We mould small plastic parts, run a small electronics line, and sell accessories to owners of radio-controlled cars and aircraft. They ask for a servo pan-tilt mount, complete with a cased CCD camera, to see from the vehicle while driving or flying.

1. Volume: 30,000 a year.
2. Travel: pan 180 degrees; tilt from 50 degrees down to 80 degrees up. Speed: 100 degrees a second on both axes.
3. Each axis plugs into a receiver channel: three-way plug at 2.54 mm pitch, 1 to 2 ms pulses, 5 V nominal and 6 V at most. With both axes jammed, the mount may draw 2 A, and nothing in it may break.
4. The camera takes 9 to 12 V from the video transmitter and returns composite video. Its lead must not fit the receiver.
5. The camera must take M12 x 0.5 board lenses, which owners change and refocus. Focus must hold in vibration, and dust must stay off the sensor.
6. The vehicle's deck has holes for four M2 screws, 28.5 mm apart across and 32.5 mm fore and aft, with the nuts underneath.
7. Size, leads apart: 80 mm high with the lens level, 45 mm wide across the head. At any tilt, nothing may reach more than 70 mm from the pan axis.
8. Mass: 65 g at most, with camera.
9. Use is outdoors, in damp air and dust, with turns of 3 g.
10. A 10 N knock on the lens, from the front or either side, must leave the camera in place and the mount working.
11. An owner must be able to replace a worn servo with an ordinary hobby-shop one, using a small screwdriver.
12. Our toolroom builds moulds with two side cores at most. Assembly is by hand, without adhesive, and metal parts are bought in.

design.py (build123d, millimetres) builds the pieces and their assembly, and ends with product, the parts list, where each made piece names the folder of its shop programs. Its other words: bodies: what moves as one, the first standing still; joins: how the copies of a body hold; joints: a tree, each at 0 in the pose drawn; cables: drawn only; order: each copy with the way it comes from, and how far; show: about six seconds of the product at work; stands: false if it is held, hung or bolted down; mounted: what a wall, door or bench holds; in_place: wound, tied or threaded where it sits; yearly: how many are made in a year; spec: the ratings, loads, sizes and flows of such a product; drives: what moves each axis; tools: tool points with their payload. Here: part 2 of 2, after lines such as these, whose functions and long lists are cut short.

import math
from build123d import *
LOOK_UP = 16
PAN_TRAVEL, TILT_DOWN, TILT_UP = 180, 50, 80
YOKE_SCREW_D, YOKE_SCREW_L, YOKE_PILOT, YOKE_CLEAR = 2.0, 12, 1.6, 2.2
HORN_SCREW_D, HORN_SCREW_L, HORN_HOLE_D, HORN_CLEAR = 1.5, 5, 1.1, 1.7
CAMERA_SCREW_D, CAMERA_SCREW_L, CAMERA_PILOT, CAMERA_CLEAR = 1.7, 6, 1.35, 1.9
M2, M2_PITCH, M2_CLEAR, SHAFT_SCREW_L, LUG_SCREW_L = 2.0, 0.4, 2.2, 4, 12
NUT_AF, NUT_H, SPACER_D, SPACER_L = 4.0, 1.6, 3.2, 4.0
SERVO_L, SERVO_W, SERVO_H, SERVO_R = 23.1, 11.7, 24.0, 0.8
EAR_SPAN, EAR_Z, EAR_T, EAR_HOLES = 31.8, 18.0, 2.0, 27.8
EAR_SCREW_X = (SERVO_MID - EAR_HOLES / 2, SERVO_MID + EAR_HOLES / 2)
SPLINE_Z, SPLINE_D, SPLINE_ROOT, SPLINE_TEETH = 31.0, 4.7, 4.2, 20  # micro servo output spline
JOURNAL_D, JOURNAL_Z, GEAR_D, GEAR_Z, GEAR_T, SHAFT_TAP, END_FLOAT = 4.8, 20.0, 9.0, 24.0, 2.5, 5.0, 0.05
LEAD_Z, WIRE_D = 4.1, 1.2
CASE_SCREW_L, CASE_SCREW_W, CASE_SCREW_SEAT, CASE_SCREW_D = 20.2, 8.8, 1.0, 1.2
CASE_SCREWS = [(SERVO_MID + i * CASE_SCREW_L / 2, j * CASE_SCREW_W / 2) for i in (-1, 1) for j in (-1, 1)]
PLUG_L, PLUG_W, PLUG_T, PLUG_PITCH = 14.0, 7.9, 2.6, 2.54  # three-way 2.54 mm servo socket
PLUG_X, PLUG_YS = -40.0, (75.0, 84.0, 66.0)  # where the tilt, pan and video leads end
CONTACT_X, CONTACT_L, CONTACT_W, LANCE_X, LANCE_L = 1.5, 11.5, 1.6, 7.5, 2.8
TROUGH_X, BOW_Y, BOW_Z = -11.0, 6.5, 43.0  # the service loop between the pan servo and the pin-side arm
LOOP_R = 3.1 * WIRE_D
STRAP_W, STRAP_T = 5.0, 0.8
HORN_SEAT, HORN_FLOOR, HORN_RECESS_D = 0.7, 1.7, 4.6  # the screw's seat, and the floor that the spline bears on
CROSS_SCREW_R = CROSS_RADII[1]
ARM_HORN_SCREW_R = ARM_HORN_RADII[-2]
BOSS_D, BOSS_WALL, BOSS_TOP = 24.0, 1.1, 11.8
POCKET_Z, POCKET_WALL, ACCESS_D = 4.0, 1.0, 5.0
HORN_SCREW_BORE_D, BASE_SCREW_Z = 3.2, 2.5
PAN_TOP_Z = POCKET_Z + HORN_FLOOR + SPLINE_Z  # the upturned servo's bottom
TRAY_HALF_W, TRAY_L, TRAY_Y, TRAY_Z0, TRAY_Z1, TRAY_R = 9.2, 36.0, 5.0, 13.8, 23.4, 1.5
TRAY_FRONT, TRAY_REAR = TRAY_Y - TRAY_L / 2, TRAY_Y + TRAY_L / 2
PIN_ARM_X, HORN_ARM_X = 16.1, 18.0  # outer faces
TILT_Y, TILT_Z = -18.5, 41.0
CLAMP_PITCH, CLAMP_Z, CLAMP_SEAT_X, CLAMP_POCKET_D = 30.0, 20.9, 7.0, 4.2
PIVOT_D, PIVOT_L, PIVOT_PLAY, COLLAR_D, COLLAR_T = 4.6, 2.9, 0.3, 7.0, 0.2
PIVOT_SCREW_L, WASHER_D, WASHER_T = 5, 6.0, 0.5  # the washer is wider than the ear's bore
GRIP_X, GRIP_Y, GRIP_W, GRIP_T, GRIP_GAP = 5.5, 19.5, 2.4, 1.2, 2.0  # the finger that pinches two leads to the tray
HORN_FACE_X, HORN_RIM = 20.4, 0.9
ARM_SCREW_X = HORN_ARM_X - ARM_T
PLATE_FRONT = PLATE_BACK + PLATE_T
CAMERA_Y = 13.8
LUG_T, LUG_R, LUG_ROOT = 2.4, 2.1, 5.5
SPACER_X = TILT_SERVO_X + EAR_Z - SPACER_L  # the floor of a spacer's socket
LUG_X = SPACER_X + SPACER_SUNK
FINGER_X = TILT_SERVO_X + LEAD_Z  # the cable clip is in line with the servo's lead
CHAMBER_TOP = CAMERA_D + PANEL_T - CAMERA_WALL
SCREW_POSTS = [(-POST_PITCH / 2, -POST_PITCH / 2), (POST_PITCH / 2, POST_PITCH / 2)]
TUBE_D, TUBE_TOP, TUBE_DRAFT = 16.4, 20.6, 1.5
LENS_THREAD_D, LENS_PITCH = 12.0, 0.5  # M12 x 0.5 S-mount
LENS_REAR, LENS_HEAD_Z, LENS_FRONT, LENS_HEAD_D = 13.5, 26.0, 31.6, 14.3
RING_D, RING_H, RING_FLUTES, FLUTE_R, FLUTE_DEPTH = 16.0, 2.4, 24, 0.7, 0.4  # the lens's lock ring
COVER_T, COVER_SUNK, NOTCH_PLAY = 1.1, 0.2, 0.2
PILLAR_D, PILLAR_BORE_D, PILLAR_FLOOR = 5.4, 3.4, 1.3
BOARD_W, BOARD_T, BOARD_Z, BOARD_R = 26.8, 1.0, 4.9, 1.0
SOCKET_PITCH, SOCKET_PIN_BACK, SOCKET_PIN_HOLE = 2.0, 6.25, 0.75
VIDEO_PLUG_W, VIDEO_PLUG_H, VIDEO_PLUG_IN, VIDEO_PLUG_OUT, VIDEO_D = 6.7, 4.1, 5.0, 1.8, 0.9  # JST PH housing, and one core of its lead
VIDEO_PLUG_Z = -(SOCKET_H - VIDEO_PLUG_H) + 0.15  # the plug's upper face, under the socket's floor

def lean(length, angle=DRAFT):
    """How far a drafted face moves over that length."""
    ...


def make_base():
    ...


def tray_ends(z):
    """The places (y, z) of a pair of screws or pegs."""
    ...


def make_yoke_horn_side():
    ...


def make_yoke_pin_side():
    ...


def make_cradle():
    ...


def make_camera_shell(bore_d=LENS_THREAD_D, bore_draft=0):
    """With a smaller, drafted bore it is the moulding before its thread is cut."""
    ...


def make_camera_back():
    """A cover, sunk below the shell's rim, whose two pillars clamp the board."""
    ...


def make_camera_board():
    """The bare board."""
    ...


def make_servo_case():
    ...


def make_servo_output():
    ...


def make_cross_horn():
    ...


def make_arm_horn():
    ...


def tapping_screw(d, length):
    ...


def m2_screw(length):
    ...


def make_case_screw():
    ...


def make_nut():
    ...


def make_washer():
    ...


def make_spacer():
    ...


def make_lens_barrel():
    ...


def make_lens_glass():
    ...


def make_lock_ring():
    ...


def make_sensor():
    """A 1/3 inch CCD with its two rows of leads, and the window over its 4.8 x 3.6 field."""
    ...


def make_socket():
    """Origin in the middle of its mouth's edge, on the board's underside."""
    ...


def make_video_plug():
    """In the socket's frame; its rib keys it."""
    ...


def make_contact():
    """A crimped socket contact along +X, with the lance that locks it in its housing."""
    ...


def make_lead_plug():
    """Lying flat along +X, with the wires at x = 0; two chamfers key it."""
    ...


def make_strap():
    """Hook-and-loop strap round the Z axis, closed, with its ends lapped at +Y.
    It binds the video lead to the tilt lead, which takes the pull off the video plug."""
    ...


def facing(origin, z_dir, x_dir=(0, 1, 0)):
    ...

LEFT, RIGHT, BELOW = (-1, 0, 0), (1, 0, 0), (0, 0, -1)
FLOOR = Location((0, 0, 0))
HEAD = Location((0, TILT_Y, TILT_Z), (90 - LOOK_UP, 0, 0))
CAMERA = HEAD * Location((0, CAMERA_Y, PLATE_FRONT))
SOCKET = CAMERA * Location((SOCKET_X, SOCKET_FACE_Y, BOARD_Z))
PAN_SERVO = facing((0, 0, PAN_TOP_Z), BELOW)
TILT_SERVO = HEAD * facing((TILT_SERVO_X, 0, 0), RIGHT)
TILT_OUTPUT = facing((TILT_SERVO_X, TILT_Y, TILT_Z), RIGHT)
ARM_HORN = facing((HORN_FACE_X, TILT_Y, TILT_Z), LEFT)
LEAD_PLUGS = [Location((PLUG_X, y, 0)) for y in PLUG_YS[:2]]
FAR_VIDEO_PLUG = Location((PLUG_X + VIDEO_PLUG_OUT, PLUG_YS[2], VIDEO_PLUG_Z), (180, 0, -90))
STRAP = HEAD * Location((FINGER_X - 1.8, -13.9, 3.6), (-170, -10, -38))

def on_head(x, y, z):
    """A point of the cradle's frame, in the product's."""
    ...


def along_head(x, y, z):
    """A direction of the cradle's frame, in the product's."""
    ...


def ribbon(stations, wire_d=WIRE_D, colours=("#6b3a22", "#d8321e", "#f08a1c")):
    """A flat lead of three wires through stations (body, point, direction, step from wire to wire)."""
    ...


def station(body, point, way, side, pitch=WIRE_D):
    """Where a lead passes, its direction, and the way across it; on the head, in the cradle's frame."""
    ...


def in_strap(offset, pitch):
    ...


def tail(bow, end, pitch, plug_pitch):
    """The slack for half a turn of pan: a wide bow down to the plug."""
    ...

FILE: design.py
def loop_stations():
    """The tilt lead leaves its servo and rises, in an S, into the cable clip."""
    turn = 135
    first = (-SERVO_W / 2 + 0.5, LOOP_R)
    second = (first[0] - 2 * LOOP_R * math.sin(math.radians(turn)), first[1] - 2 * LOOP_R * math.cos(math.radians(turn)))
    stations = []
    for (y, z), side, heading in ((first, -1, 0), (first, -1, turn / 2), (first, -1, turn), (second, 1, turn / 2)):
        s, c = math.sin(math.radians(heading)), math.cos(math.radians(heading))
        stations.append(station("head", (FINGER_X, y + side * LOOP_R * s, z + side * LOOP_R * c), (0, -c, s), RIGHT))
    return stations


def service_loop(under, pitch):
    """The slack for the tilt, which the tilt lead shares with the video lead that lies under it by that much.
    The bow stands free in the 8 mm trough: it flattens as the head looks up over it, and grows as the head looks down.
    From the strap to the yoke's finger it holds 58 mm of lead; looking 80 degrees up takes 53."""
    held_x, held_z = -GRIP_X - 2.5 * WIRE_D, TRAY_Z1 + lean(TRAY_HALF_W) + GRIP_GAP - WIRE_D / 2
    stations = []
    for x, y, z, slope in ((TROUGH_X, BOW_Y - 5.2, BOW_Z - 4.5, 72), (TROUGH_X, BOW_Y, BOW_Z, 0), (TROUGH_X + 0.3, BOW_Y + 5.3, BOW_Z - 5, -84),
                           (held_x - 0.3, GRIP_Y - 7, held_z + 4.5, -82), (held_x, GRIP_Y - GRIP_W / 2, held_z, 0), (held_x, GRIP_Y + GRIP_W / 2, held_z, 0)):
        s, c = math.sin(math.radians(slope)), math.cos(math.radians(slope))
        stations.append(station("yoke", (x, y + under * s, z - under * c), (0, c, s), RIGHT, pitch))
    return [*stations, station("yoke", (-14, TRAY_REAR + 9, 28 - under), (-0.7, 1, 0.3), (1, 0.7, 0), pitch)]


TILT_LEAD = ribbon([
    *loop_stations(),
    station("head", (-9.0, -10.8, 12.9), (-0.2, -1, 0), (1, -0.1, 0)),
    station("head", (-9.4, -13.8, 11.4), (-0.05, -0.6, -0.8), (1, -0.1, 0)),
    station("head", (-9.6, -14.6, 7.7), (0, 0.25, -1), (1, 0, 0.1)),
    *in_strap(-VIDEO_D / 2, WIRE_D),
    *service_loop(0, WIRE_D),
    *tail((-72, 58, 12), (PLUG_X + CONTACT_X, PLUG_YS[0], PLUG_T / 2), WIRE_D, PLUG_PITCH)])
PAN_LEAD = ribbon([
    *[station("yoke", (LOOP_R * (math.cos(a) - 1), -SERVO_W / 2 + 0.5 - LOOP_R * math.sin(a), PAN_TOP_Z - LEAD_Z), (-math.sin(a), -math.cos(a), 0), (0, 0, 1))
      for a in map(math.radians, range(0, 181, 45))],
    station("yoke", (-2 * LOOP_R, 11, 39), (0, 1, 0.2), (0, -0.2, 1)),
    station("yoke", (-13, 20, 39), (-0.9, 1, -0.15), (0, 0.15, 1)),
    *tail((-79, 60, 16), (PLUG_X + CONTACT_X, PLUG_YS[1], PLUG_T / 2), WIRE_D, PLUG_PITCH)])
VIDEO_WIRES = Location((0, -VIDEO_PLUG_OUT, VIDEO_PLUG_Z - VIDEO_PLUG_H / 2))  # where the cores enter a video plug
VIDEO_LEAD = ribbon([
    ("head", (SOCKET * VIDEO_WIRES).position, along_head(0, -1, 0), Vector(SOCKET_PITCH, 0, 0)),
    station("head", (5.5, -7.8, 10), (-1, -0.3, -0.1), (0.1, -0.6, 0.8), VIDEO_D),
    station("head", (-3.5, -13.7, 7.9), (-1, -0.8, -0.5), (1, -0.8, -0.7), VIDEO_D),
    *in_strap(WIRE_D / 2, VIDEO_D),
    *service_loop((WIRE_D + VIDEO_D) / 2, VIDEO_D),
    *tail((-66, 54, 8), (FAR_VIDEO_PLUG * VIDEO_WIRES).position, VIDEO_D, SOCKET_PITCH)], VIDEO_D, ("black",) * 3)


# ---------------------------------------------------------------- assembly

if __name__ == "__main__":
    case, output, case_screw = make_servo_case(), make_servo_output(), make_case_screw()
    horn_screw, yoke_screw = tapping_screw(HORN_SCREW_D, HORN_SCREW_L), tapping_screw(YOKE_SCREW_D, YOKE_SCREW_L)
    camera_screw = tapping_screw(CAMERA_SCREW_D, CAMERA_SCREW_L)
    shaft_screw, lug_screw = m2_screw(SHAFT_SCREW_L), m2_screw(LUG_SCREW_L)
    nut, spacer, lead_plug, contact = make_nut(), make_spacer(), make_lead_plug(), make_contact()
    video_plug = make_video_plug()
    assembly = Compound(children=[
        FLOOR * make_base(),  # Base-1
        Location((0, 0, POCKET_Z)) * make_cross_horn(),  # Cross horn-1
        *[place * facing((0, 0, BASE_SCREW_Z), BELOW) * horn_screw for place in PolarLocations(CROSS_SCREW_R, 4).locations],  # Horn screw
        facing((0, 0, POCKET_Z + HORN_SEAT), BELOW) * shaft_screw,  # Shaft screw-1
        PAN_SERVO * case,  # Servo case-1
        PAN_SERVO * output,  # Servo output-1
        *[PAN_SERVO * facing((x, y, CASE_SCREW_SEAT), BELOW) * case_screw for x, y in CASE_SCREWS],  # Servo case screw
        FLOOR * make_yoke_pin_side(),  # Yoke pin side-1
        FLOOR * make_yoke_horn_side(),  # Yoke horn side-1
        *[facing((-CLAMP_SEAT_X, y, z), LEFT) * yoke_screw for y, z in tray_ends(CLAMP_Z)],  # Yoke screw
        ARM_HORN * make_arm_horn(),  # Arm horn-1
        facing((ARM_SCREW_X, TILT_Y + ARM_HORN_SCREW_R, TILT_Z), LEFT) * horn_screw,  # Horn screw-5
        facing((HORN_FACE_X - HORN_SEAT, TILT_Y, TILT_Z), RIGHT) * shaft_screw,  # Shaft screw-2
        TILT_SERVO * case,  # Servo case-2
        TILT_OUTPUT * output,  # Servo output-2
        *[TILT_SERVO * facing((x, y, CASE_SCREW_SEAT), BELOW) * case_screw for x, y in CASE_SCREWS],  # Servo case screw
        HEAD * make_cradle(),  # Cradle-1
        *[HEAD * facing((SPACER_X, y, 0), RIGHT) * spacer for y in EAR_SCREW_X],  # Spacer
        *[HEAD * facing((SPACER_X + SPACER_L + EAR_T, y, 0), RIGHT) * lug_screw for y in EAR_SCREW_X],  # Lug screw
        *[HEAD * facing((LUG_X - LUG_T, y, 0), LEFT) * nut for y in EAR_SCREW_X],  # Lug nut
        facing((-PIN_ARM_X - PIVOT_L, TILT_Y, TILT_Z), LEFT) * make_washer(),  # Pivot washer-1
        facing((-PIN_ARM_X - PIVOT_L - WASHER_T, TILT_Y, TILT_Z), LEFT) * tapping_screw(YOKE_SCREW_D, PIVOT_SCREW_L),  # Pivot screw-1
        CAMERA * make_camera_shell(),  # Camera shell-1
        CAMERA * Location((0, 0, COVER_SUNK)) * make_camera_back(),  # Camera back-1
        CAMERA * Location((0, 0, BOARD_Z)) * make_camera_board(),  # Camera board-1
        CAMERA * Location((0, 0, BOARD_Z + BOARD_T)) * make_sensor(),  # Image sensor-1
        SOCKET * make_socket(),  # Video socket-1
        SOCKET * video_plug,  # Video plug-1
        FAR_VIDEO_PLUG * video_plug,  # Video plug-2
        *[CAMERA * facing((x, y, BOARD_Z - PILLAR_FLOOR), BELOW) * camera_screw for x, y in SCREW_POSTS],  # Camera screw
        CAMERA * make_lens_barrel(),  # Lens barrel-1
        CAMERA * make_lens_glass(),  # Lens glass-1
        CAMERA * Location((0, 0, TUBE_TOP)) * make_lock_ring(),  # Lock ring-1
        *[place * lead_plug for place in LEAD_PLUGS],  # Lead plug
        *[place * Location((0, k * PLUG_PITCH, 0)) * contact for place in LEAD_PLUGS for k in (-1, 0, 1)],  # Plug contact
        STRAP * make_strap(),  # Lead strap-1
    ])


def copies(name, first, last):
    return [f"{name}-{k}" for k in range(first, last + 1)]


SERVO = f"micro servo {SERVO_L:g} x {SERVO_W:g} x {SPLINE_Z:g}, metal gears, 4.8 to 6 V, 0.12 N m at 5 V, 0.7 A stalled"
PLUG = "three-way receiver plug, 2.54 mm, 3 A"
LENS = "board lens 3.6 mm, M12 x 0.5, with infrared filter"
FORWARD, BACKWARD, CAMERA_DOWN = along_head(0, 0, 1), along_head(0, 0, -1), along_head(0, -1, 0)
LENS_TIP = on_head(0, CAMERA_Y, PLATE_FRONT + LENS_FRONT)
PAN_UNIT = ["Servo case-1", "Servo output-1", *copies("Servo case screw", 1, 4)]
TILT_UNIT = ["Servo case-2", "Servo output-2", *copies("Servo case screw", 5, 8)]

product = {
    "name": "Servo pan-tilt camera mount",
    "yearly": 30000,
    "pieces": {
        "Base": {"folder": "base", "material": "PA6", "finish": "black plastic"},
        "Yoke pin side": {"folder": "yoke_pin_side", "material": "PA6", "finish": "black plastic"},
        "Yoke horn side": {"folder": "yoke_horn_side", "material": "PA6", "finish": "black plastic"},
        "Cradle": {"folder": "cradle", "material": "PA6", "finish": "black plastic"},
        "Camera shell": {"folder": "camera_shell", "material": "ABS", "finish": "black plastic",
                         "threads": [{"male": False, "d": LENS_THREAD_D, "pitch": LENS_PITCH, "from": [0, 0, TUBE_TOP], "to": [0, 0, CHAMBER_TOP]}]},
        "Camera back": {"folder": "camera_back", "material": "ABS", "finish": "black plastic"},
        "Camera board": {"folder": "camera_board", "material": "FR4", "finish": "green"},
        "Servo case": {"bought": SERVO, "material": "ABS", "finish": "black plastic", "grams": 10.0},
        "Servo output": {"bought": SERVO, "material": "brass", "finish": "brass", "grams": 1.4,
                         "threads": [{"male": False, "d": M2, "pitch": M2_PITCH, "from": [0, 0, SPLINE_Z], "to": [0, 0, SPLINE_Z - SHAFT_TAP]}]},
        "Servo case screw": {"bought": SERVO, "material": "steel", "finish": "nickel", "grams": 0.15},
        "Cross horn": {"bought": "stock cross horn, supplied with the servo", "material": "PA6", "finish": "white plastic", "grams": 0.25},
        "Arm horn": {"bought": "stock single-arm horn, supplied with the servo", "material": "PA6", "finish": "white plastic", "grams": 0.22},
        "Lens barrel": {"bought": LENS, "material": "aluminium", "finish": "black anodised", "grams": 4.0,
                        "threads": [{"male": True, "d": LENS_THREAD_D, "pitch": LENS_PITCH, "from": [0, 0, LENS_HEAD_Z], "to": [0, 0, LENS_REAR]}]},
        "Lens glass": {"bought": LENS, "material": "glass", "finish": "#38100f glass", "grams": 1.3},
        "Lock ring": {"bought": "lock ring for M12 x 0.5 board lenses", "material": "ABS", "finish": "black plastic", "grams": 0.2,
                      "threads": [{"male": False, "d": LENS_THREAD_D, "pitch": LENS_PITCH, "from": [0, 0, RING_H], "to": [0, 0, 0]}]},
        "Image sensor": {"bought": "CCD image sensor ICX638BKA, 1/3 inch, 768 x 494, 16 leads", "material": "ceramic", "finish": "dark grey plastic", "grams": 0.9},
        "Video socket": {"bought": "JST S3B-PH-K three-way socket, 2 A", "material": "PA6", "finish": "white plastic", "grams": 0.2},
        "Video plug": {"bought": "JST PHR-3 three-way plug for power and video, 2 A", "material": "PA6", "finish": "white plastic", "grams": 0.1},
        "Lead plug": {"bought": PLUG, "material": "PA6", "finish": "black plastic", "grams": 0.25},
        "Plug contact": {"bought": PLUG, "material": "phosphor bronze", "finish": "tin", "grams": 0.06},
        "Lead strap": {"bought": f"elastic hook-and-loop strap {STRAP_W:g} x 18 x {STRAP_T:g}", "material": "rubber", "finish": "dark grey rubber", "grams": 0.05},
        "Spacer": {"bought": f"knurled brass spacer {SPACER_D:g} x {SPACER_L:g} for M2", "material": "brass", "finish": "brass", "grams": 0.13},
        "Pivot washer": {"bought": f"steel washer {WASHER_D:g} x {M2_CLEAR:g} x {WASHER_T:g}", "material": "steel", "finish": "nickel", "grams": 0.1},
        "Pivot screw": {"bought": f"TAPPING {YOKE_SCREW_D:g}x{PIVOT_SCREW_L}"},
        "Yoke screw": {"bought": f"TAPPING {YOKE_SCREW_D:g}x{YOKE_SCREW_L}"},
        "Horn screw": {"bought": f"TAPPING {HORN_SCREW_D:g}x{HORN_SCREW_L}"},
        "Camera screw": {"bought": f"TAPPING {CAMERA_SCREW_D:g}x{CAMERA_SCREW_L}"},
        # The machine screws have a nylon locking patch against the vehicle's shaking
        "Shaft screw": {"bought": f"ISO7045 M2x{SHAFT_SCREW_L}"},
        "Lug screw": {"bought": f"ISO7045 M2x{LUG_SCREW_L}"},
        "Lug nut": {"bought": "ISO4032 M2"},
    },
    "bodies": {
        "base": ["Base-1", "Cross horn-1", *copies("Horn screw", 1, 4), "Shaft screw-1", "Servo output-1",
                 *copies("Lead plug", 1, 2), *copies("Plug contact", 1, 6), "Video plug-2"],
        "yoke": ["Yoke pin side-1", "Yoke horn side-1", *copies("Yoke screw", 1, 2), "Servo case-1", *copies("Servo case screw", 1, 4),
                 "Arm horn-1", "Horn screw-5", "Shaft screw-2", "Servo output-2", "Pivot washer-1", "Pivot screw-1"],
        "head": ["Cradle-1", "Servo case-2", *copies("Servo case screw", 5, 8), *copies("Spacer", 1, 2), *copies("Lug screw", 1, 2),
                 *copies("Lug nut", 1, 2), "Camera shell-1", "Camera back-1", "Camera board-1", "Image sensor-1", "Video socket-1",
                 "Video plug-1", *copies("Camera screw", 1, 2), "Lens barrel-1", "Lens glass-1", "Lock ring-1", "Lead strap-1"],
    },
    "joins": [
        ["Yoke pin side-1", "Servo case-1", "press"],  # between the crush ribs, when the screws have closed the yoke
        ["Yoke horn side-1", "Servo case-1", "press"],
        ["Camera shell-1", "Cradle-1", "snap"],
        *[[spacer, "Cradle-1", "press"] for spacer in copies("Spacer", 1, 2)],
        ["Image sensor-1", "Camera board-1", "solder"],
        ["Video socket-1", "Camera board-1", "solder"],
        ["Video plug-1", "Video socket-1", "press"],  # held by its contacts and two detent bumps, and pulled out by hand
    ],
    "joints": [
        {"name": "pan", "type": "hinge", "on": "base", "moves": "yoke", "at": [0, 0, BOSS_TOP], "axis": [0, 0, 1], "range": [-PAN_TRAVEL / 2, PAN_TRAVEL / 2]},
        {"name": "tilt", "type": "hinge", "on": "yoke", "moves": "head", "at": [0, TILT_Y, TILT_Z], "axis": [-1, 0, 0], "range": [-TILT_DOWN - LOOK_UP, TILT_UP - LOOK_UP]},
    ],
    # Peak is the stall torque on the 5 V rail; the lasting torque is an estimate
    "drives": [
        {"joint": "pan", "by": ["Servo case-1", "Servo output-1"], "rated": 0.05, "peak": 0.12, "speed": 100, "brake": False},
        {"joint": "tilt", "by": ["Servo case-2", "Servo output-2"], "rated": 0.05, "peak": 0.12, "speed": 100, "brake": False},
    ],
    "tools": [{"on": "Lens barrel-1", "at": LENS_TIP, "payload_kg": 0.014}],
    # Servo rail: 5 V, 1.4 A with both stalled, from the vehicle's receiver by Lead plug-1 (tilt) and Lead plug-2 (pan).
    #   Each flat lead (brown ground, red 5 V, orange pulse; 28 AWG, 0.7 A) ends on the driver board inside its servo,
    #   which feeds that servo's motor and reads its potentiometer.
    # Camera rail: 9 to 12 V, 0.1 A, from the video transmitter by Video plug-2 and the black three-core lead
    #   (12 V, ground, video) to Video socket-1; the camera board makes 3.3 V and the CCD's +15 and -7.5 V from it.
    #   Both its plugs are polarised 2 mm JST PH, which neither fit a receiver's 2.54 mm pins nor go in reversed.
    # There is no brake, fan or stop button: switching off the receiver's supply stops both drives.
    "cables": [*TILT_LEAD, *PAN_LEAD, *VIDEO_LEAD],
    "order": [
        # Each servo is powered and centred before its spline meets a horn; the transmitter trims the last half tooth
        {"put": ["Yoke horn side-1"]},
        {"put": ["Arm horn-1"], "from": RIGHT, "travel": 10},
        {"put": ["Horn screw-5"], "from": LEFT, "travel": 10},
        {"put": TILT_UNIT, "from": LEFT, "travel": 20},
        {"put": ["Shaft screw-2"], "from": RIGHT, "travel": 10},
        # The horn side lies with its seat upward while the yoke is closed
        {"put": PAN_UNIT, "from": LEFT, "travel": 20},
        {"put": ["Yoke pin side-1"], "from": LEFT, "travel": 25},
        {"put": copies("Yoke screw", 1, 2), "from": LEFT, "travel": 20},
        # The cradle lies on its face, with the nuts in their pockets, until it is screwed to the tilt servo
        {"group": "cradle", "steps": [
            {"put": ["Cradle-1"]},
            {"put": copies("Spacer", 1, 2), "from": RIGHT, "travel": 20},
            {"put": copies("Lug nut", 1, 2), "from": BACKWARD, "travel": 10}]},
        {"put": ["@cradle"], "path": [[-PIVOT_L, 0, 0], along_head(0, 0, 25)]},
        {"put": copies("Lug screw", 1, 2), "from": RIGHT, "travel": 25},
        {"put": ["Pivot washer-1"], "from": LEFT, "travel": 10},
        {"put": ["Pivot screw-1"], "from": LEFT, "travel": 10},
        {"put": ["Cross horn-1"], "from": BELOW, "travel": 10},
        {"put": ["Shaft screw-1"], "from": BELOW, "travel": 10},
        {"put": ["Base-1"], "from": BELOW, "travel": 15},
        {"put": copies("Horn screw", 1, 4), "from": BELOW, "travel": 10},
        {"group": "camera", "steps": [
            {"put": ["Camera shell-1"]},
            {"group": "circuit", "steps": [
                {"put": ["Camera board-1"]},
                {"put": ["Image sensor-1"], "from": FORWARD, "travel": 5},
                {"put": ["Video socket-1"], "from": BACKWARD, "travel": 5}]},
            {"put": ["@circuit"], "from": BACKWARD, "travel": 15},
            {"put": ["Camera back-1"], "from": BACKWARD, "travel": 10},
            {"put": copies("Camera screw", 1, 2), "from": BACKWARD, "travel": 12},
            {"group": "lens", "steps": [
                {"put": ["Lens barrel-1", "Lens glass-1"]},
                {"put": ["Lock ring-1"], "from": BACKWARD, "travel": 12}]},
            {"put": ["@lens"], "from": FORWARD, "travel": 12}]},
        {"put": ["@camera"], "from": FORWARD, "travel": 20},
        {"put": ["Video plug-1"], "from": CAMERA_DOWN, "travel": 15},
        # The plugs come crimped on their leads, and the strap is wrapped round the leads; they are listed last
        {"put": ["Lead strap-1"], "in_place": "threaded"},
        *[{"put": [f"Lead plug-{k}", *copies("Plug contact", 3 * k - 2, 3 * k)], "from": [0, 0, 1], "travel": 10} for k in (1, 2)],
        {"put": ["Video plug-2"], "from": [0, 0, 1], "travel": 10},
    ],
    "show": [
        {"move": {"pan": -70, "tilt": -20}, "seconds": 1.1},
        {"move": {"pan": -20, "tilt": 55}, "seconds": 1.2},
        {"move": {"pan": 70, "tilt": 15}, "seconds": 1.4},
        {"move": {"pan": 30, "tilt": -55}, "seconds": 1.2},
        {"move": {"pan": 0, "tilt": 0}, "seconds": 1.2},
    ],
    "stands": False,
    "mounted": ["Base-1"],  # by four M2 screws, which belong to the vehicle
    "spec": {
        "grams": 56,  # 42 g for the mount and 14 g for the camera
        "volts": 12,  # the camera's rail; the servos have 5 V
        "loads": [{"joint": "pan", "newton_metres": 0.15}, {"joint": "tilt", "newton_metres": 0.15},
                  {"on": "Lens barrel-1", "newtons": 10, "way": RIGHT, "at": LENS_TIP},
                  {"on": "Lens barrel-1", "newtons": 10, "way": BACKWARD, "at": LENS_TIP}],
    },
}
